**Hand-over after the visit to the skate distributor**

They want a pocket skate tool that also rethreads axles. Skaters now carry several tools, or ruin an axle when its first thread is battered. Volume is 50,000 a year.

**What it works on**
- Nuts: kingpin 9/16 in (3/8-24 bolt), axle 1/2 in (5/16-24), deck 3/8 in (No. 10-32).
- Screw heads: No. 2 cross recess, and hexagon sockets of 1/8 in and 7/32 in. One person must hold a deck screw on top while turning its nut below.
- Axle threads 5/16-24, up to 15 mm long.
- 608 bearings (8 x 22 x 7 mm), out of the wheel and back in.

**Access**
- The axle nut sits in a 22 mm recess, up to 10 mm deep.
- The kingpin nut sits between the wheels. Anything that reaches more than 15 mm from its axis must stay 30 mm above the nut's seat.

**Loads by hand**
- Kingpin and axle nuts: 10 N m in regular use, 18 N m on a stubborn one.
- Deck nuts and rethreading: 5 N m.
- Holding a screw: 2.5 N m.
- Seating a bearing: 350 N.

**Carrying and life**
- At most 140 x 120 x 85 mm and 250 g.
- As few loose pieces as possible. They stay put in a bag and come out with bare fingers.
- A 1 m drop onto concrete must leave it whole and together.
- Rain and sweat must not rust it.
- Whatever cuts the thread will wear, so the owner must be able to change it with a common key.

**Price**
It sells at about 28 euros, so it may cost us 7 euros, packed.

**Who makes it**
We are a hand-tool maker with forging, cold heading, stamping, turning, milling, welding, heat treatment, die casting and plastics moulding. Platers, spring makers, foundries and the fastener and cutting-tool trades are within reach.

# The design

## What the hand does to the tool

The stubborn nut sets the strength. I design for 200 N at 100 mm from the nut's axis, which is 20 N m against the 18 asked. For deck nuts and rethreading I take 6 N m, for seating a bearing 400 N. Fingers on the screw driver give about 50 N x 60 mm = 3 N m.

Five heads must each have a handle, and none may foul the truck while another works.

## Five heads, one handle

| Layout | At the brief's limits | Result |
|---|---|---|
| Flat plate with hexagon holes | Light and cheap, but cannot enter a 10 mm recess or swing 30 mm above the nut's seat | Out |
| Straight bar, 140 mm, heads on two faces | At least two of the heads that work on the truck share a face. With the shorter one at work, the longer one strikes the truck or the deck | Out |
| Cross: crossbar, stem and two short arms | Each head has its own direction, and the other arms are its handle | Chosen |

The kingpin and axle sockets sit at the crossbar's ends, with the stem as lever. The deck socket sits on the stem's end, with the crossbar as handle. The threading die and the bearing press face opposite ways where the arms cross.

The crossbar measures 106 mm over its sockets. The stem's mouth is 109 mm from the crossbar's axis. With the kingpin socket on its nut, the lowest thing that swings is the 33.5 mm die collar: 53 - 16.75 = 36 mm above the socket's mouth.

## A light body that needs no machining

The steel heads, die and driver come to about 165 g, which leaves about 85 g for the body. At about 51 cm³ it weighs 69 g in glass-filled nylon, 137 g in aluminium and 340 g in zinc. Thinner aluminium could meet the mass, but its seats and snap would need machining or extra pieces. The 7 euros decide for PA6-GF30, moulded with every seat finished. It is also tough enough to be a candidate for the drop.

The stem is 16.5 mm round. A solid one would see 32 x 20,000 / (π x 16.5³) = 45 MPa at 20 N m, and this one is cored and grooved. So a keel deepens it toward the root: at the crossbar's surface it reaches about 15 mm below the axis, where the plain stem has 8.25 mm.

## Holding steel in nylon

Moulding the heads in would leave solid nylon (25.5 - 9) / 2 = 8 mm thick round a 9 mm spigot. That invites voids, and four heads would have to be loaded in every cycle. I core the arms from their ends and press the heads in cold.

Each tail has a hexagon for torque, then a knurled spigot against prying and pulling, and a shoulder that sets the depth. On a crossbar socket the 200 N passes 36 mm from the middle of the hexagon, which gives 7.2 N m of prying. The 28 mm tail puts about 14 mm between the middles of hexagon and spigot, so the spigot's side carries about 510 N. The two crossbar sockets share one tail, and so one seat design.

## Cutting a thread and changing the cutter

A bought round die costs less than threading our own steel. It has a stock size, 25 x 9 mm, but is ordered in 440C stainless steel, because sweat rusts a blackened one. It rests on a ledge 3.8 mm wide. Behind it the axle has about 14 mm of depth, in a room 17.5 mm across that also takes chips.

A rib in the die's rim notch and the point of an M4 set screw share the torque. At 6 N m the force at the rim is 6 / 0.012 = 500 N. Alone, the rib would see 500 / (1.9 x 7.5) = 35 MPa of shear. The screw runs in a brass insert, so changing dies does not wear a plastic thread. It takes a 2 mm key.

## Pulling and pressing a 608

A 7.8 mm nipple enters the 8 mm bore. Its neck is 6.4 mm, so when the tool is tilted the end catches behind the inner ring. For fitting, a dished flange pushes on the outer ring only.

The bearing can lie 10 mm deep in its 22 mm recess. A 4 mm flange right on the 23 mm arm would stop 4 mm in, so the press stands 11 mm out of the arm. Behind the flange it narrows to a 14 mm waist, so that it can tilt down there. At 5° the hook's edge lies 3.9 x cos 5° + 8.8 x sin 5° = 4.65 mm from the bore's axis, which is 0.65 mm behind the inner ring. The flange's rim then reaches 10.75 x cos 5° + 0.75 x sin 5° = 10.8 mm to the side, where the recess has 11 mm. The hook holds the flange about 1.4 mm off the bearing, so the low edge of the shoulder is 1.4 + 10 x cos 5° - 10.75 x sin 5° = 10.4 mm up, just outside the recess.

## One loose piece

Fold-out blades stay on the tool, so one person could not hold the screw and turn the nut. Three loose keys are three things to lose. I make one T-shaped driver: a hexagon bar with a key at each end, and a shank with the cross tip. A 6 mm shank cannot pass through a 5.5 mm bar, so it is welded on.

The driver lies in an open groove with closed ends. Lifted straight up, the bar would hit the die collar, so the groove leans 45 degrees and the bar clears the collar by about 3 mm.

Two nylon lips, about 12 mm long and 2.7 mm thick at the root, overhang the shank by 0.4 mm each. Treated as plain cantilevers they strain 1.5 x 2.7 x 0.4 / 12² = 1.1 %, just under the 1.2 % that this nylon springs back from. They thin toward the barb to spread the bending. I estimate 20 N to pass them. A finger at the recess has four times the lever: 20 x 12 / 48.5 = 5 N.

## Pieces and how they are made

| Piece | Material | Process | What it asks of the shape |
|---|---|---|---|
| Body | PA6-GF30 | Injection moulded round the insert | 0.75° draft; cores from the arm ends; a leaning slide whose slit blades draw first, so the lips can spring off |
| Three sockets | 42CrMo4 | Cold formed, knurled, hardened, nickel-chrome plated | No undercuts; hexagons 0.2 mm over the nut, with room for plating |
| Bearing press | C10C | Headed, neck and waist turned, spigot knurled, case hardened, plated | Only the neck and the waist are undercut |
| Driver bar | 42CrMo4 | Sawn from hexagon bar drawn to order, turned, milled | The bar's own flats serve as the large key |
| Driver shank | 42CrMo4 | Sawn from rod, pointed, milled | Flutes run out into the shank |
| Die, insert, set screw | 440C stainless steel, brass, stainless steel | Bought | Stock sizes |

At 50,000 a year, cold forming saves most of the steel that turning would waste.

## Order of assembly

1. Mould the body round the insert.
2. Press in the three sockets and the bearing press, up to their shoulders.
3. Drop in the die, notch over rib, and drive the set screw.
4. Weld the shank to the bar, then harden and plate the driver.
5. Snap the driver in.

## Check against the brief

| Target | Verdict |
|---|---|
| 140 x 120 x 85 mm | Met: 126 x 106 x 84 mm |
| 250 g | Open: 232 g as drawn, but the stronger body and the driver's catch are not in it yet, and together they may add 18 g at most |
| Nuts, screw heads, bearing | Met by size. For the 7/32 in key, 5.5 mm stock at the low end of its tolerance can be 0.11 mm under, so the bar is drawn to order, to measure 5.52 to 5.55 mm once plated. The bearing press stands 11 mm out of the arm, so it reaches the full 10 mm and can tilt there; its pull is to be tested |
| Axle thread 15 mm long | Met: 9 mm of die and about 14 mm behind it |
| 22 mm recess, 10 mm deep | Met: socket 18 mm across, 13 mm long |
| 30 mm above the nut's seat | Met: 36 mm |
| 18 N m, and 10 N m regularly | To be tested. I estimate a peak strain of 1.18 % at 20 N m, against 1.2 % allowed. That is for occasional use; the stem's fatigue strength should allow about 12 N m regularly |
| 5 N m on deck nuts and die | To be tested; little margin in the stem's twist |
| Holding at 2.5 N m | To be tested; designed for 3 N m |
| 350 N on a bearing | To be tested. At 400 N the press's shoulder bears on the arm with 400 / 143 = 2.8 MPa |
| One person, screw and nut | Met: the driver comes off |
| Few loose pieces, secure, out by finger | One loose piece; hold and pull to be tested |
| 1 m drop | Missed: landing groove side down, the driver can jump out. It brings 0.025 kg x 9.81 x 1 m = 0.25 J, and I estimate that the lips absorb 0.03 J. A catch that a finger slides across the shank must hold it; that adds a piece. Its guide in the stem, and a detent that survives the drop yet yields to a finger, are still to be worked out. Body to be tested |
| No rust | To be tested. A stock die is only blackened, and sweat rusts that. Plating would wear off its cutting edges, so it is ordered in hardened 440C, which has 16 to 18 % chromium where a steel needs 10.5 % to count as stainless. It is still to be tried for cut and rust. The other exposed steel is plated, to be tested |
| Cutter changed with a common key | Met: 2 mm key |
| 50,000 a year | Met: about 200 a working day, all by series processes |
| 7 euros | Not costed; pieces, assembly and packing must be priced before release. Served by the unmachined body, cold-formed heads and shared tail; the stainless die, the bar drawn to order, the press's waist and the driver's catch add cost |

A seized nut at 350 N can break the stem and hurt the hand. Before release the body must be made to hold together at that pull, 350 N x 100 mm = 35 N m. That need is missed so far: how to strengthen a cored and grooved stem that much, with only 18 g left for it and the catch, is still to be worked out. The model still lacks this stronger body and the driver's catch.

Weak spots still open:
- A die jammed at 20 N m crushes its rib. Either a steel key replaces the rib, or the buyer agrees to a torque limit, which I have yet to ask.
- Some mouldings may let the driver tick in its groove, or release it slightly below 5 N; the catch must cure both. In the tightest, the lips reach their strain limit, so samples get a snap-cycle test.
- The deck socket's knurl alone holds an estimated 125 N of pull. Whether a stuck nut or the drop pulls harder is to be worked out; if so, the spigot must be longer.
- The tightest crossbar press fits stretch the nylon hard, so samples pressed at that limit are checked for cracks, at once and again after some weeks. If any crack, the seats must be moulded wider.

design.py (build123d, millimetres) builds the pieces and their assembly, and ends with product, the parts list, where each made piece names the folder of its shop programs. Its other words: bodies: what moves as one, the first standing still; joins: how the copies of a body hold; joints: a tree, each at 0 in the pose drawn; after: joints that move first; holds_by: the pair that keeps a setting, or hand, or load; followers: pushed along until they touch; order: each copy with the way it comes from, and how far; show: about six seconds of the product at work; comes_out: pulls right out; limbs: a latch, tab or flap that bends as part of its piece; yearly: how many are made in a year; spec: the ratings, loads, sizes and flows of such a product.

FILE: design.py
"""Skate tool: three sockets, a rethreading die, a bearing press and a T driver that snaps into the body."""
from functools import cache
from math import cos, radians, sin, sqrt, tan
from typing import NamedTuple

from build123d import *


INCH = 25.4
UP = (Align.CENTER, Align.CENTER, Align.MIN)
DOWN = (Align.CENTER, Align.CENTER, Align.MAX)

# Body: the stem runs along X, the crossbar along Y, the die boss along Z. Its mould parts at Y = 0.
DRAFT = 0.75
TAPER = tan(radians(DRAFT))
BLEND, EDGE = 1.5, 0.5
CROSS_D, CROSS_END = 25.5, 40
STEM_D, STEM_END = 16.5, 92
ARM_D, ARM_END = 23, 27
COLLAR_D, COLLAR_H, COLLAR_TOP = 33.5, 11, 36
NECK_D, NECK_TOP = 24, 23.5
KEEL_FROM, KEEL_FALL, KEEL_D, KEEL_ROOT_D = 50, 12, 15.5, 11  # a keel deepens the stem toward its root
HAUNCH_R = 6  # where the keel meets the arm
AXLE_ROOM_D = 17.5  # behind the die, for the axle's end and the chips
WALL = 1.8  # the least that stands between two cores
GROOVE_WALL = 2.7  # under the middle of the bar's groove, where the stem's bending enters the crossbar

# Driver: 7/32 in and 1/8 in hexagon keys and a Phillips tip
BAR_AF, BAR_L = 5.5, 59  # 7/32 in, with room for the plating
KEY_AF, KEY_L, KEY_CHAMFER = INCH / 8 - 0.04, 5.5, 0.4  # with room for the plating
KEY_NECK_D, KEY_NECK_L, KEY_NECK_R, KEY_CONE_L = 3.7, 2, 2.5, 1.5
SHANK_D, SHANK_L, SADDLE = 6, 61, 1.5  # the shank's butt is a saddle that sits on the bar
TIP_D, TIP_ANGLE, POINT_ANGLE = 2.3, 26.5, 19  # ISO 8764-1, PH2: the cone's small end, its half angle and the blunt point
FLUTE_CORE, FLUTE_RISE = 1.55, 5.75  # ISO 8764-1, PH2: across the flutes' roots, and their slope
FLUTE_L, FLUTE_R = 11, 1
POINT_L = TIP_D / 2 * tan(radians(POINT_ANGLE))
TIP_L = POINT_L + (SHANK_D - TIP_D) / 2 / tan(radians(TIP_ANGLE))

# T-groove: it leans away from the boss, so that the driver and the mould's slide pass the collar
LEAN = 45
OUT = Vector(sin(radians(LEAN)), 0, cos(radians(LEAN)))
BAR_CENTRE = Vector(7, 0, 6.5)
BAR_GROOVE_W, BAR_GROOVE_L, BAR_GROOVE_RIM = 6.8, 61, 2.3
STEM_GROOVE_W, STEM_GROOVE_RIM, RAMP_X, RIM_R = 6.6, 0.1, 73.5, 1
GROOVE_CENTRE = BAR_CENTRE + (0, 0, BAR_GROOVE_W / 2 - BAR_AF / 2 / cos(radians(30)))  # the bar rests on its lowest corner
ACROSS_BAR = Plane(GROOVE_CENTRE, x_dir=(-OUT.Z, 0, OUT.X), z_dir=(0, 1, 0))
LEANING = Plane(GROOVE_CENTRE, x_dir=(OUT.Z, 0, -OUT.X), z_dir=OUT)
FURROW_W, FURROW_FLOOR, FURROW_TO = 4.5, -2, 72.5  # cores the stem under the shank
FURROW_KNEE, FURROW_FALL = 47, 9  # it falls with the keel
HOLLOW_W, HOLLOW_R, HOLLOW_FROM, HOLLOW_TO = 4.4, 1.5, 1.5, 15  # cores the stem's root, along the lean
RECESS_X, RECESS_L, RECESS_Z, RECESS_R, RECESS_FALL = 55.5, 10.5, 5.5, 2.5, 5

# Lips: each is a spring finger with a barb that closes over the shank
LIP_FROM, LIP_TO, LIP_D, LIP_RISE, LIP_FLARE = 17, 21, 16.4, 1.2, 4.5
LIP_BARB, LIP_PRESS, BARB_R = 0.4, 0.04, 1  # the barb overhangs the shank and presses it down
LIP_SPAN, LIP_W, LIP_CORNER = 10.2, 9.6, 2  # at the root: over both fingers' backs; from the bar to their front; its radius
LIP_GAP, LIP_KNEE, LIP_SLOPE, LIP_TAPER = 6.2, 5.5, 20, 3  # each finger is thick at its root and thins toward its barb, so that it bends evenly
SLIT, SLIT_R, SLIT_FLOOR = 1.1, 0.53, -1.5  # frees each lip to spring off the mould's slide
FRONT_SLIT, BOWL_R, BOWL_SWEEP, BOWL_DROP = 2.9, 1.2, 5, 0.5  # before the lips it opens into a round bowl, and is no notch in the stem
LIP_FADE = 5  # beside the bowl the raised wall runs out into the stem without a step

# Die: round die of stock size, 5/16-24 UNF
DIE_D, DIE_H, DIE_THREAD, DIE_PITCH, DIE_LEAD = 25, 9, 5 / 16 * INCH, INCH / 24, 1
CHIP_D, CHIP_R = 7, 6.7
NOTCH_W, NOTCH_DEPTH = 2, 1
POCKET_FLOOR_D, POCKET_MOUTH_D, DIE_SUNK = 25.1, 25.3, 0.5
NOTCH_KEY_H, NOTCH_KEY_PLAY = 7.5, 0.05  # a rib in the notch and the set screw turn the die
DIMPLE_D = 5  # conical seat of the set screw
SCREW_D, SCREW_L, SCREW_TIP, SCREW_PITCH = 4, 5, 3.1, 0.7  # ISO 4026 M4 x 5, stainless, with a locking patch
INSERT_D, INSERT_L, INSERT_SUNK = 5.5, 3.2, 0.85  # knurled brass insert, moulded in
INSERT_FLANGE_D, INSERT_FLANGE_H = 7.5, 0.8  # its flange lies inward and takes the screw's thrust
SHUT_OFF_W = 5.5  # a flat in the pocket's wall, where the mould's steel shuts the insert's inner end
DIE_Z = COLLAR_TOP - DIE_SUNK - DIE_H
SCREW_Z = DIE_Z + DIE_H / 2


class Tail(NamedTuple):
    """What is pressed into an arm: a hexagon against turning, and beyond it a knurled spigot against prying and pulling."""
    af: float
    hex_l: float
    spigot_d: float
    length: float
    fit: float  # interference on the flats and on the spigot's plain diameter


class Socket(NamedTuple):
    nut: float  # across flats
    d: float
    length: float  # outside the body
    hex_depth: float
    relief_d: float  # room for the bolt's end
    relief_depth: float
    tail: Tail


CROSS_TAIL = Tail(af=15.5, hex_l=7.5, spigot_d=9, length=28, fit=0.07)
DECK_TAIL = Tail(af=9, hex_l=12, spigot_d=6, length=18, fit=0.05)
PRESS_TAIL = Tail(af=16, hex_l=4, spigot_d=9, length=13, fit=0.07)
TAIL_ROUND, SEAT_ROUND = 1.09, 0.15  # times the flats: the tail over its blunt corners, and the seat's corner radius
RIB_SHARE, RIB_R = 0.28, 0.6  # three ribs, this share of the spigot wide, grip it and give way to its knurl
KNURL_PITCH = 0.8  # a diamond knurl adds 0.35 to each spigot's diameter; they are drawn plain

# Sockets for the nuts of a 3/8-24 kingpin, a 5/16-24 axle and a 10-32 deck screw
KINGPIN = Socket(9 / 16 * INCH, d=20, length=13, hex_depth=10, relief_d=11, relief_depth=18, tail=CROSS_TAIL)
AXLE = Socket(1 / 2 * INCH, d=18, length=13, hex_depth=9, relief_d=10, relief_depth=18, tail=CROSS_TAIL)
DECK = Socket(3 / 8 * INCH, d=13.5, length=17, hex_depth=7, relief_d=6.5, relief_depth=15, tail=DECK_TAIL)
NUT_PLAY, MOUTH, RELIEF_CONE = 0.2, 0.2, 1

# Bearing press, for 608 bearings (8 x 22 x 7): the pilot centres the bearing, and only the rim bears, on its outer ring
FLANGE_D, FLANGE_H, FLANGE_EDGE, DISH_D, DISH_DEPTH = 21.5, 11, 0.25, 18, 0.3  # the flange's face stands 11 out of the arm, for a recess 10 deep
WAIST_D, SHOULDER_H, RIM_H = 14, 1, 0.75  # between shoulder and flange it is slim, so that it can tilt in the recess
NIPPLE_D, NIPPLE_L, HOOK_D, HOOK_L, PILOT_L = 6.4, 10, 7.8, 1.2, 1.3

# Places in the body
CORE_R = CROSS_TAIL.af / 2 + EDGE
SLIT_PLANE = Plane(GROOVE_CENTRE, z_dir=LEANING.x_dir).offset(LIP_W + SLIT / 2)
BODY_AT = Rot(0, LEAN, 0)  # the finished body's own Z runs along the lean, as its lips do
KINGPIN_AT = Location((0, -CROSS_END, 0), (90, 0, LEAN))
AXLE_AT = Location((0, CROSS_END, 0), (-90, 0, -LEAN))
DECK_AT = Location((STEM_END, 0, 0), (0, 90, 0))
PRESS_AT = Location((0, 0, -ARM_END), (180, 0, 0))
INSERT_AT = Location((0, COLLAR_D / 2 - INSERT_SUNK, SCREW_Z), (-90, 0, 0))
SCREW_AT = Location((0, (DIE_D - DIMPLE_D + SCREW_TIP) / 2 + SCREW_L, SCREW_Z), (-90, 0, 0))
BAR_AT = Location(BAR_CENTRE + (0, BAR_L / 2, 0), (90, 0, 90))
SHANK_AT = Location(BAR_CENTRE + (BAR_AF / 2, 0, 0), (0, 90, 0))


def across_corners(af):
    return af / cos(radians(30))


def hexagon(af, **options):
    return RegularPolygon(across_corners(af) / 2, 6, **options)


def channel(width, rim, reach):
    """Section of a drafted, round-bottomed channel about the origin, open toward +Y; its edges round off above rim."""
    foot = Vector(width / 2, 0).rotate(Axis.Z, -DRAFT)
    knee = foot + (rim * TAPER, rim)
    crest = knee + (RIM_R * sin(radians(45)), RIM_R)
    top = crest + (reach * TAPER, reach)
    with BuildSketch() as section:
        with BuildLine():
            CenterArc((0, 0), width / 2, -90, 90 - DRAFT)
            Line(foot, knee)
            TangentArc(knee, crest, tangent=knee - foot)
            Polyline(crest, top, (0, top.Y))
            mirror(about=Plane.YZ)
        make_face()
    return section.sketch


def slant(x, draft=0):
    """A plane along OUT that crosses the shank's axis at x; its normal points down the stem."""
    return Plane((x, 0, BAR_CENTRE.Z), z_dir=Vector(1, 0, 0).rotate(Axis.Y, LEAN + draft))


def make_slits():
    """The slit that runs behind both lips, and the bowl across their front."""
    floor = LEANING.offset(SLIT_FLOOR - BOWL_DROP)
    with BuildPart() as slits:
        with BuildSketch(floor):
            RectangleRounded(2 * (LIP_W + FRONT_SLIT), LIP_SPAN + 2 * SLIT, BOWL_SWEEP)
        extrude(amount=STEM_D, taper=-DRAFT)
        fillet(slits.faces().sort_by(Axis(GROOVE_CENTRE, OUT))[0].edges(), BOWL_R)
        with BuildSketch(floor):
            RectangleRounded(2 * LIP_W, LIP_SPAN, LIP_CORNER)
        extrude(amount=STEM_D, taper=LIP_TAPER, mode=Mode.SUBTRACT)
        fillet(Wire.combine(slits.edges(Select.NEW)).sort_by(Axis(GROOVE_CENTRE, OUT))[0].edges(), SLIT_R)
        split(bisect_by=Plane(GROOVE_CENTRE, z_dir=LEANING.x_dir))
    return slits.part


def make_barbs():
    """The lips' round noses: the lead-in above, the barb below."""
    y = SHANK_D / 2 - LIP_BARB + BARB_R
    z = BAR_CENTRE.Z + sqrt((SHANK_D / 2 + BARB_R - LIP_PRESS) ** 2 - y**2)
    with BuildPart() as barbs:
        with BuildSketch(Plane.YZ):
            with Locations((y, z), (-y, z)):
                Circle(BARB_R)
        extrude(amount=LIP_TO)
        split(bisect_by=slant(LIP_FROM, 2 * DRAFT))
    return barbs.part


def make_bar_room():
    section = channel(BAR_GROOVE_W, BAR_GROOVE_RIM, CROSS_D / 2)
    with BuildPart() as room:
        with BuildSketch(ACROSS_BAR):
            add(section)
        extrude(amount=BAR_GROOVE_L)
        split(bisect_by=Plane(BAR_CENTRE + (0, BAR_GROOVE_L / 2, 0), z_dir=OUT * TAPER - (0, 1, 0)))
        mirror(about=Plane.XZ)
        # The groove's rim stops short of the lips, and is no notch in them
        with BuildSketch(LEANING):
            with Locations((BAR_GROOVE_W / 2 / cos(radians(DRAFT)), 0)):
                Rectangle(LIP_W, LIP_SPAN + SLIT, align=(Align.MIN, Align.CENTER))
        extrude(amount=CROSS_D / 2, taper=DRAFT, mode=Mode.SUBTRACT)
    return room.part


def make_shank_room():
    """The shank rests on the two edges that the furrow leaves in this groove."""
    section = channel(STEM_GROOVE_W, STEM_GROOVE_RIM, STEM_D / 2)
    edge = FURROW_W / 2 + FURROW_W * TAPER
    centre = BAR_CENTRE.Z - sqrt((SHANK_D / 2) ** 2 - edge**2) + sqrt((STEM_GROOVE_W / 2) ** 2 - edge**2)
    with BuildPart() as room:
        with BuildSketch(Plane.YZ):
            with Locations((0, centre)):
                add(section)
        extrude(amount=STEM_END)
        split(bisect_by=slant(RAMP_X, 2 * DRAFT), keep=Keep.BOTTOM)
        split(bisect_by=SLIT_PLANE)
    return room.part


def make_lip_gap():
    """The room between the lips; below their knees it narrows under the shank."""
    half = LIP_GAP / 2
    with BuildPart() as gap:
        with BuildSketch(Plane.YZ):
            with Locations((0, LIP_KNEE)):
                Polygon((0, -half / tan(radians(LIP_SLOPE))), (half, 0), (half + STEM_D * TAPER, STEM_D), (0, STEM_D), align=None)
            mirror(about=Plane.YZ)
        extrude(amount=STEM_END)
        split(bisect_by=Plane(GROOVE_CENTRE, z_dir=LEANING.x_dir).offset(BAR_GROOVE_W / 2 - EDGE))
        split(bisect_by=SLIT_PLANE, keep=Keep.BOTTOM)
    return gap.part


def make_furrow():
    """Cores the stem under the shank and between the lips; it stops a wall short of the crossbar's core."""
    section = channel(FURROW_W, STEM_D, EDGE)
    with BuildPart() as furrow:
        with BuildSketch(Plane.YZ.offset(FURROW_KNEE)) as knee:
            with Locations((0, FURROW_FLOOR + FURROW_W / 2)):
                add(section)
        extrude(amount=STEM_END)
        extrude(knee.sketch, amount=FURROW_KNEE, dir=Vector(-1, 0, 0).rotate(Axis.Y, -FURROW_FALL))
        split(bisect_by=Plane.XY.offset(BAR_CENTRE.Z), keep=Keep.BOTTOM)
        split(bisect_by=slant(FURROW_TO, 2 * DRAFT), keep=Keep.BOTTOM)
        split(bisect_by=SLIT_PLANE)
        with BuildSketch(LEANING.offset(-STEM_D)):
            with Locations(((HOLLOW_FROM + HOLLOW_TO) / 2, 0)):
                RectangleRounded(HOLLOW_TO - HOLLOW_FROM, HOLLOW_W, HOLLOW_R)
        extrude(amount=2 * STEM_D, taper=-DRAFT)
        add(make_lip_gap())
        with BuildSketch(Plane.XZ):
            with Locations((CORE_R + WALL, BAR_CENTRE.Z - SHANK_D / 2 - EDGE)):
                RectangleRounded(2 * CROSS_D, 2 * CROSS_D, WALL, align=Align.MAX)
        extrude(amount=STEM_D, both=True, mode=Mode.SUBTRACT)
    return furrow.part


@cache
def make_groove():
    """All that the mould's leaning slide forms."""
    with BuildPart() as groove:
        add([make_bar_room(), make_shank_room(), make_furrow()])
        add(make_barbs(), mode=Mode.SUBTRACT)
        add(make_slits())
    return groove.part


def make_spigot_room(tail):
    with BuildPart() as room:
        Cylinder((tail.spigot_d - tail.fit) / 2, tail.length + EDGE, align=DOWN)
    return room.part


def make_seat(tail, length):
    """A core that hangs from z = 0: the hexagon's seat, then a drafted hollow whose three ribs grip the spigot."""
    af, depth, rib = tail.af - tail.fit, tail.hex_l + EDGE, RIB_SHARE * tail.spigot_d
    with BuildPart() as seat:
        with BuildSketch():
            hexagon(af)
            fillet(vertices(), SEAT_ROUND * af)
        extrude(amount=-depth)
        with BuildSketch(Plane.XY.offset(-depth)):
            hexagon(af)
            with PolarLocations(tail.spigot_d / 2 - EDGE, 3):
                RectangleRounded(af, rib, 0.4 * rib, align=(Align.MIN, Align.CENTER), mode=Mode.SUBTRACT)
            fillet(vertices().sort_by_distance((0, 0))[-9:-3], RIB_R)
            fillet(vertices().sort_by_distance((0, 0))[-3:], SEAT_ROUND * af)
        extrude(amount=depth - length, taper=DRAFT)
        add(make_spigot_room(tail))
    return seat.part


def groove_wall(length, thickness):
    """The plastic that a core leaves standing round the bar's groove."""
    with BuildPart() as wall:
        with BuildSketch(ACROSS_BAR):
            Circle(BAR_GROOVE_W / 2 + thickness)
            Rectangle(BAR_GROOVE_W + 2 * thickness, CROSS_D, align=UP[1:])
        extrude(amount=length, both=True, taper=DRAFT)
    return wall.part


@cache
def make_cross_room():
    """Socket seat and core of the crossbar's +Y end."""
    length = CROSS_END - CROSS_TAIL.hex_l - EDGE
    with BuildPart() as room:
        with Locations(AXLE_AT):
            add(make_seat(CROSS_TAIL, CROSS_END + EDGE))
        add(groove_wall(length, GROOVE_WALL), mode=Mode.SUBTRACT)
        add(AXLE_AT * make_spigot_room(CROSS_TAIL))
    return room.part


@cache
def make_boss_rooms():
    """The die's pocket with the blind room behind it, and the seat of the bearing press."""
    with BuildPart() as rooms:
        with Locations((0, 0, DIE_Z)):
            Cone(POCKET_FLOOR_D / 2, POCKET_MOUTH_D / 2, DIE_H + DIE_SUNK, align=UP)
            Cone(AXLE_ROOM_D / 2 - DIE_Z * TAPER, AXLE_ROOM_D / 2, DIE_Z, align=DOWN)
        with Locations(PRESS_AT):
            add(make_seat(PRESS_TAIL, ARM_END - WALL))
        Cylinder(CORE_R + WALL, 2 * CROSS_END, rotation=(90, 0, 0), mode=Mode.SUBTRACT)
        add(groove_wall(AXLE_ROOM_D, WALL + RIM_R), mode=Mode.SUBTRACT)
    return rooms.part


@cache
def make_stem_room():
    """The deck socket's seat, which runs on under the groove's ramp."""
    with BuildPart() as room:
        with Locations(DECK_AT):
            add(make_seat(DECK_TAIL, 2 * DECK_TAIL.length))
        split(bisect_by=slant(RAMP_X).offset(WALL))
    return room.part


def make_arm():
    """The bearing press's arm, with the keel that leads the stem's bending into it."""
    with BuildPart() as arm:
        with BuildSketch(Plane.YZ):
            Circle(STEM_D / 2)
        extrude(amount=STEM_END)
        with Locations(Location((KEEL_FROM, 0, 0), (0, -90 - KEEL_FALL, 0))):
            Cone(KEEL_D / 2, KEEL_ROOT_D / 2, KEEL_FROM, align=UP)
        Cylinder(ARM_D / 2, 2 * ARM_END, rotation=(0, 0, 180))
        fillet(arm.edges(Select.NEW), HAUNCH_R)
        split(bisect_by=Plane.XY, keep=Keep.BOTTOM)
    return arm.part


@cache
def make_shell():
    """All of the body that is symmetric: the +Y half, mirrored."""
    with BuildPart() as body:
        with BuildSketch(Plane.YZ):
            Circle(STEM_D / 2)
        extrude(amount=STEM_END)
        add(make_arm())
        with Locations(Location((0, 0, LIP_RISE), (0, 90, 0))):
            Cone(LIP_D / 2 + LIP_TO * tan(radians(LIP_FLARE)), LIP_D / 2, LIP_TO, align=UP)
        with Locations(Location((LIP_TO, 0, LIP_RISE), (0, 90, 0))):
            Cone(LIP_D / 2, STEM_D / 2 - LIP_RISE - EDGE, LIP_FADE, align=UP)
        Cylinder(NECK_D / 2, NECK_TOP, align=UP, rotation=(0, 0, -90))
        Cone(CROSS_D / 2 + 2 * CROSS_END * TAPER, CROSS_D / 2, 2 * CROSS_END, rotation=(-90, 0, 0))
        fillet(body.edges(Select.NEW), BLEND)
        fillet([body.faces().sort_by(axis)[-1].edge() for axis in (Axis.X, Axis.Y)], EDGE)
        with BuildSketch(Plane.XZ):
            Polygon((0, NECK_TOP), (NECK_D / 2, NECK_TOP), (COLLAR_D / 2, COLLAR_TOP - COLLAR_H), (COLLAR_D / 2, COLLAR_TOP), (0, COLLAR_TOP), align=None)
            fillet(vertices().group_by(Axis.X)[-1], EDGE)
        revolve(axis=Axis.Z)
        with BuildSketch(Plane.XZ.offset(STEM_D / 2)):
            with Locations((RECESS_X, RECESS_Z)):
                RectangleRounded(RECESS_L, STEM_D, RECESS_R, align=UP[1:])
        extrude(amount=-STEM_D, taper=-RECESS_FALL, mode=Mode.SUBTRACT)
        fillet(body.edges(Select.NEW), 2 * EDGE)
        add([make_groove(), make_cross_room(), make_boss_rooms(), make_stem_room()], mode=Mode.SUBTRACT)
        split(bisect_by=Plane.XZ, keep=Keep.BOTTOM)
        mirror(about=Plane.XZ)
    return body.part


def make_notch_key():
    with BuildPart() as key:
        with Locations((0, -DIE_D / 2, DIE_Z)):
            Box(NOTCH_W - 2 * NOTCH_KEY_PLAY, 2 * (NOTCH_DEPTH - NOTCH_KEY_PLAY), NOTCH_KEY_H, align=UP)
    return key.part


def make_screw_hole():
    with BuildPart() as hole:
        with Locations(INSERT_AT):
            Cylinder(INSERT_D / 2, 2 * INSERT_SUNK, align=UP)
            Cylinder(SCREW_D / 2, SCREW_L, align=DOWN)
    return hole.part


def make_shut_off():
    with BuildPart() as flat:
        with Locations((0, 0, DIE_Z)):
            Box(SHUT_OFF_W, INSERT_AT.position.Y - INSERT_L, DIE_H + DIE_SUNK, align=(Align.CENTER, Align.MIN, Align.MIN))
    return flat.part

def make_body():
    with BuildPart() as body:
        with Locations(BODY_AT.inverse()):
            add([make_shell(), make_notch_key()])
            add([INSERT_AT * make_insert(), make_screw_hole(), make_shut_off()], mode=Mode.SUBTRACT)
    return body.part


def tail_profile(tail):
    """Half section of a tail, from its end to its shoulder at z = 0, before its flats are formed."""
    corner, spigot = TAIL_ROUND * tail.af / 2, tail.spigot_d / 2
    return [(0, -tail.length), (spigot - EDGE, -tail.length), (spigot, 2 * EDGE - tail.length), (spigot, -tail.hex_l - EDGE), (spigot + EDGE / 2, -tail.hex_l),
            (tail.af / 2 - EDGE, -tail.hex_l), (corner, 2 * EDGE - tail.hex_l), (corner, 0)]


def make_flats(tail):
    """What the die's hexagon takes off the round tail."""
    with BuildPart() as flats:
        with BuildSketch():
            Circle(tail.af)
            hexagon(tail.af, mode=Mode.SUBTRACT)
        extrude(amount=-tail.hex_l)
    return flats.part


def socket_profile(s):
    """Half section of a socket, from the end of its tail round to the floor of its relief."""
    r, flat, relief = s.d / 2, (s.nut + NUT_PLAY) / 2, s.relief_d / 2
    mouth, step, floor = across_corners(flat) + MOUTH, s.length - s.hex_depth, s.length - s.relief_depth
    return [*tail_profile(s.tail), (r, 0), (r, s.length - EDGE), (r - EDGE, s.length),
            (mouth, s.length), (flat, s.length - (mouth - flat) * tan(radians(30))), (flat, step),
            (relief, step - RELIEF_CONE), (relief, floor + RELIEF_CONE), (relief - RELIEF_CONE, floor), (0, floor)]

def make_socket(s):
    with BuildPart() as socket:
        with BuildSketch(Plane.XZ):
            Polygon(*socket_profile(s), align=None)
        revolve(axis=Axis.Z)
        add(make_flats(s.tail), mode=Mode.SUBTRACT)
        with BuildSketch(Plane.XY.offset(s.length)):
            hexagon(s.nut + NUT_PLAY)
        extrude(amount=-s.hex_depth, mode=Mode.SUBTRACT)
    return socket.part


def make_kingpin_socket():
    return make_socket(KINGPIN)


def make_axle_socket():
    return make_socket(AXLE)


def make_deck_socket():
    return make_socket(DECK)


def press_profile():
    """Half section of the bearing press as it is headed, from the end of its tail to the end of its nipple."""
    flange, hook, floor, top = FLANGE_D / 2, HOOK_D / 2, FLANGE_H - DISH_DEPTH, FLANGE_H + NIPPLE_L
    return [*tail_profile(PRESS_TAIL), (flange, 0),
            (flange, FLANGE_H - FLANGE_EDGE), (flange - FLANGE_EDGE, FLANGE_H), (DISH_D / 2, FLANGE_H), (DISH_D / 2 - DISH_DEPTH, floor),
            (hook + DISH_DEPTH, floor), (hook, FLANGE_H), (hook, top - EDGE), (hook - EDGE, top), (0, top)]


def neck_profile():
    """What is turned away between the hook and the pilot."""
    hook, neck, under_hook, pilot = HOOK_D / 2, NIPPLE_D / 2, FLANGE_H + NIPPLE_L - HOOK_L, FLANGE_H + PILOT_L
    return [(hook, under_hook), (neck, under_hook), (neck, pilot + hook - neck), (hook, pilot)]


def waist_profile():
    """What is turned away between the flange and the shoulder."""
    flange, waist, rim = FLANGE_D / 2, WAIST_D / 2, FLANGE_H - RIM_H
    return [(flange, rim), (waist, rim - flange + waist), (waist, SHOULDER_H), (flange, SHOULDER_H)]


def make_bearing_press():
    with BuildPart() as press:
        with BuildSketch(Plane.XZ):
            Polygon(*press_profile(), align=None)
            Polygon(*neck_profile(), align=None, mode=Mode.SUBTRACT)
            Polygon(*waist_profile(), align=None, mode=Mode.SUBTRACT)
        revolve(axis=Axis.Z)
        add(make_flats(PRESS_TAIL), mode=Mode.SUBTRACT)
    return press.part


def make_die():
    with BuildPart() as die:
        Cylinder(DIE_D / 2, DIE_H, align=UP)
        Hole(DIE_THREAD / 2)
        chamfer(die.edges().filter_by(GeomType.CIRCLE).group_by(SortBy.RADIUS)[0], DIE_LEAD)
        chamfer(die.edges().filter_by(GeomType.CIRCLE).group_by(SortBy.RADIUS)[-1], EDGE)
        with PolarLocations(CHIP_R, 4, start_angle=45):
            Hole(CHIP_D / 2)
        with Locations((0, -DIE_D / 2, 0)):
            Box(NOTCH_W, 2 * NOTCH_DEPTH, DIE_H, align=UP, mode=Mode.SUBTRACT)
        with Locations(Location((0, DIE_D / 2, DIE_H / 2), (90, 0, 0))):
            Cone(DIMPLE_D / 2, 0, DIMPLE_D / 2, align=UP, mode=Mode.SUBTRACT)
    return die.part


def make_insert():
    with BuildPart() as insert:
        Cylinder(INSERT_D / 2, INSERT_L, align=DOWN)
        with Locations((0, 0, -INSERT_L)):
            Cylinder(INSERT_FLANGE_D / 2, INSERT_FLANGE_H, align=UP)
        Hole(SCREW_D / 2)
    return insert.part


def make_set_screw():
    with BuildPart() as screw:
        Cylinder(SCREW_D / 2, SCREW_L, align=DOWN)
        chamfer(screw.edges().sort_by(Axis.Z)[0], (SCREW_D - SCREW_TIP) / 2)
        with BuildSketch():
            hexagon(SCREW_D / 2)
        extrude(amount=-SCREW_D / 2, mode=Mode.SUBTRACT)
    return screw.part


def bar_profile():
    """The turned outline of the driver's bar, from its 7/32 in end to its 1/8 in end."""
    corner, neck, cone = across_corners(BAR_AF) / 2, KEY_NECK_D / 2, BAR_L - KEY_L - KEY_NECK_L
    return [(BAR_AF / 2 - KEY_CHAMFER / 2, 0), (corner, corner - BAR_AF / 2 + KEY_CHAMFER / 2), (corner, cone - KEY_CONE_L),
            (neck, cone), (neck, BAR_L - KEY_CHAMFER), (neck - KEY_CHAMFER, BAR_L)]


def make_driver_bar():
    with BuildPart() as bar:
        with BuildSketch():
            hexagon(BAR_AF)
        extrude(amount=BAR_L - KEY_L)
        with BuildSketch(Plane.XY.offset(BAR_L)):
            hexagon(KEY_AF)
        extrude(amount=-KEY_L)
        with BuildSketch(Plane.XZ):
            Polygon((0, 0), *bar_profile(), (0, BAR_L), align=None)
            fillet(vertices().sort_by_distance((KEY_NECK_D / 2, BAR_L - KEY_L - KEY_NECK_L))[0], KEY_NECK_R)
        revolve(axis=Axis.Z, mode=Mode.INTERSECT)
    return bar.part


def flute_path():
    """Half the wings' thickness, and its height: at the point, at the cone's base and where the flutes run out."""
    rise = tan(radians(FLUTE_RISE))
    roots = [(FLUTE_CORE / 2 - POINT_L * rise, 0), (FLUTE_CORE / 2 + (TIP_L - POINT_L) * rise, TIP_L), (SHANK_D / 2, FLUTE_L)]
    return [((root + FLUTE_R) * sin(radians(45)) - FLUTE_R, SHANK_L - back) for root, back in roots]


def make_driver_shank():
    with BuildPart() as flute:
        for half, z in flute_path():
            with BuildSketch(Plane.XY.offset(z)):
                with Locations((half, half)):
                    RectangleRounded(SHANK_D, SHANK_D, FLUTE_R, align=Align.MIN)
        loft(ruled=True)
    with BuildPart() as shank:
        with BuildSketch(Plane.XZ):
            Polygon((0, -SADDLE), (SHANK_D / 2, -SADDLE), (SHANK_D / 2, SHANK_L - TIP_L), (TIP_D / 2, SHANK_L - POINT_L), (0, SHANK_L), align=None)
        revolve(axis=Axis.Z)
        with PolarLocations(0, 4):
            add(flute.part, mode=Mode.SUBTRACT)
        with BuildSketch(Plane.XZ):
            with Locations((0, -BAR_AF / 2)):
                hexagon(BAR_AF)
        extrude(amount=SHANK_D, both=True, mode=Mode.SUBTRACT)
    return shank.part


def resting_pose():
    rims = [(KINGPIN_AT, KINGPIN.d, KINGPIN.length - EDGE), (DECK_AT, DECK.d, DECK.length - EDGE), (PRESS_AT, HOOK_D - 2 * EDGE, FLANGE_H + NIPPLE_L)]
    up = Vector(1, 1, 1)
    for _ in range(10):
        planes = [(Plane(place).offset(height), d) for place, d, height in rims]
        feet = [p.origin - (up - p.z_dir * up.dot(p.z_dir)).normalized() * d / 2 for p, d in planes]
        up = (feet[1] - feet[0]).cross(feet[2] - feet[0]).normalized()
    return Plane(feet[0], x_dir=feet[1] - feet[0], z_dir=up).location.inverse()


POSE = resting_pose()


def at(*point):
    return list((POSE * Pos(*point)).position)


def way(*direction):
    return list(Vector(at(*direction)) - POSE.position)


def lip_limb(name, side):
    """A lip stands on the slit's floor and bends away from the shank."""
    x, _, z = GROOVE_CENTRE.rotate(Axis.Y, -LEAN) + (0, 0, SLIT_FLOOR + SLIT / 2)
    ys = sorted(side * y for y in (SHANK_D / 2 - 2 * LIP_BARB, (LIP_SPAN + SLIT) / 2))
    root = Vector(x + LIP_W / 2, side * (LIP_SPAN + SHANK_D) / 4, z).rotate(Axis.Y, LEAN)
    return {"name": name, "of": "Body-1", "box": [[x + BAR_GROOVE_W / 2 - EDGE, ys[0], z], [x + LIP_W + SLIT / 4, ys[1], z + STEM_D]],
            "at": at(root), "axis": way(LEANING.x_dir * -side), "range": [0, 2.7]}


if __name__ == "__main__":
    assembly = Compound(children=[
        POSE * BODY_AT * make_body(),  # Body-1
        POSE * KINGPIN_AT * make_kingpin_socket(),  # Kingpin socket-1
        POSE * AXLE_AT * make_axle_socket(),  # Axle socket-1
        POSE * DECK_AT * make_deck_socket(),  # Deck socket-1
        POSE * PRESS_AT * make_bearing_press(),  # Bearing press-1
        POSE * Pos(0, 0, DIE_Z) * make_die(),  # Die-1
        POSE * INSERT_AT * make_insert(),  # Insert-1
        POSE * SCREW_AT * make_set_screw(),  # Set screw, thread lock-1
        POSE * BAR_AT * make_driver_bar(),  # Driver bar-1
        POSE * SHANK_AT * make_driver_shank(),  # Driver shank-1
    ])

LIFT = 55  # the driver turns clear of the body at this height
LIPS = {"axle lip": 1, "kingpin lip": -1}
TOOL_STEEL = {"material": "alloy steel 42CrMo4", "finish": "chrome"}
product = {
    "name": "Skate tool with rethreading die",
    "yearly": 50000,
    "pieces": {
        "Body": {"folder": "body", "material": "PA6-GF30", "finish": "#c0282c plastic"},
        "Kingpin socket": {"folder": "kingpin_socket", **TOOL_STEEL},
        "Axle socket": {"folder": "axle_socket", **TOOL_STEEL},
        "Deck socket": {"folder": "deck_socket", **TOOL_STEEL},
        "Bearing press": {"folder": "bearing_press", "material": "cold-heading steel C10C", "finish": "chrome"},
        "Driver bar": {"folder": "driver_bar", **TOOL_STEEL},
        "Driver shank": {"folder": "driver_shank", **TOOL_STEEL},
        "Die": {"bought": "round threading die 5/16-24 UNF, 25 x 9, hardened to 58 HRC", "material": "stainless steel 440C", "finish": "stainless steel",
                "threads": [{"male": False, "d": DIE_THREAD, "pitch": DIE_PITCH, "from": [0, 0, 0], "to": [0, 0, DIE_H]}]},
        "Insert": {"bought": "flanged mould-in insert M4, knurled, 5.5 x 3.2", "material": "brass C360", "finish": "brass",
                   "threads": [{"male": False, "d": SCREW_D, "pitch": SCREW_PITCH, "from": [0, 0, 0], "to": [0, 0, -INSERT_L]}]},
        "Set screw, thread lock": {"bought": "ISO4026 M4x5", "finish": "stainless steel"},
    },
    "bodies": {"tool": ["Body-1"], "driver": ["Driver bar-1", "Driver shank-1"]},
    "joins": [
        *[[f"{piece}-1", "Body-1", "press"] for piece in ("Kingpin socket", "Axle socket", "Deck socket", "Bearing press")],  # cold, to the shoulder
        ["Insert-1", "Body-1", "overmould"],
        ["Driver shank-1", "Driver bar-1", "weld"],  # resistance weld: it upsets the round corners that the mill leaves in the saddle
    ],
    # The driver snaps past the lips with about 20 N; it is swung up tip first, about its bar, and is then free in every way
    "joints": [{"name": "driver", "type": "turn-slide", "on": "tool", "moves": "driver", "at": at(BAR_CENTRE), "axis": way(OUT), "about": way(1, 0, 0),
                "range": [0, LIFT], "after": {"driver.slide": LIFT}, "comes_out": True, "holds_by": ["Driver shank-1", "Body-1"]}],
    "limbs": [lip_limb(name, side) for name, side in LIPS.items()],
    "followers": [{"joint": name, "between": ["Body-1", "Driver shank-1"], "toward": -1} for name in LIPS],
    "order": [
        {"put": ["Insert-1"]},
        {"put": ["Body-1"], "from": way(0, -1, 0), "travel": 20},  # moulded round it
        {"put": ["Kingpin socket-1"], "from": way(0, -1, 0), "travel": 30},
        {"put": ["Axle socket-1"], "from": way(0, 1, 0), "travel": 30},
        {"put": ["Deck socket-1"], "from": way(1, 0, 0), "travel": 20},
        {"put": ["Bearing press-1"], "from": way(0, 0, -1), "travel": 15},
        {"put": ["Die-1"], "from": way(0, 0, 1), "travel": 15},
        {"put": ["Set screw, thread lock-1"], "from": way(0, 1, 0), "travel": 10},
        {"group": "driver", "steps": [{"put": ["Driver bar-1"]}, {"put": ["Driver shank-1"], "from": way(1, 0, 0), "travel": 10}]},
        {"put": ["@driver"], "from": way(OUT), "travel": LIFT},
    ],
    "spec": {"grams": 232, "use": "held, outdoor", "drop_mm": 1000, "loads": [
        {"on": "Deck socket-1", "newtons": 200, "way": way(0, 0, 1), "at": at(STEM_END + DECK.length / 2, 0, 0)},  # 20 N m on a crossbar socket
        {"on": "Axle socket-1", "newtons": 130, "way": way(0, 0, 1), "at": at(0, CROSS_END + AXLE.length / 2, 0)},  # 6 N m on the deck socket
        {"on": "Bearing press-1", "newtons": 400, "way": way(0, 0, 1), "at": at(0, 0, -ARM_END - FLANGE_H)}]},  # seating a bearing
    "show": [{"move": {"driver.slide": LIFT}, "seconds": 1.5}, {"move": {"driver.turn": 720}, "seconds": 3},
             {"move": {"driver.slide": 0}, "seconds": 1.5}],
}
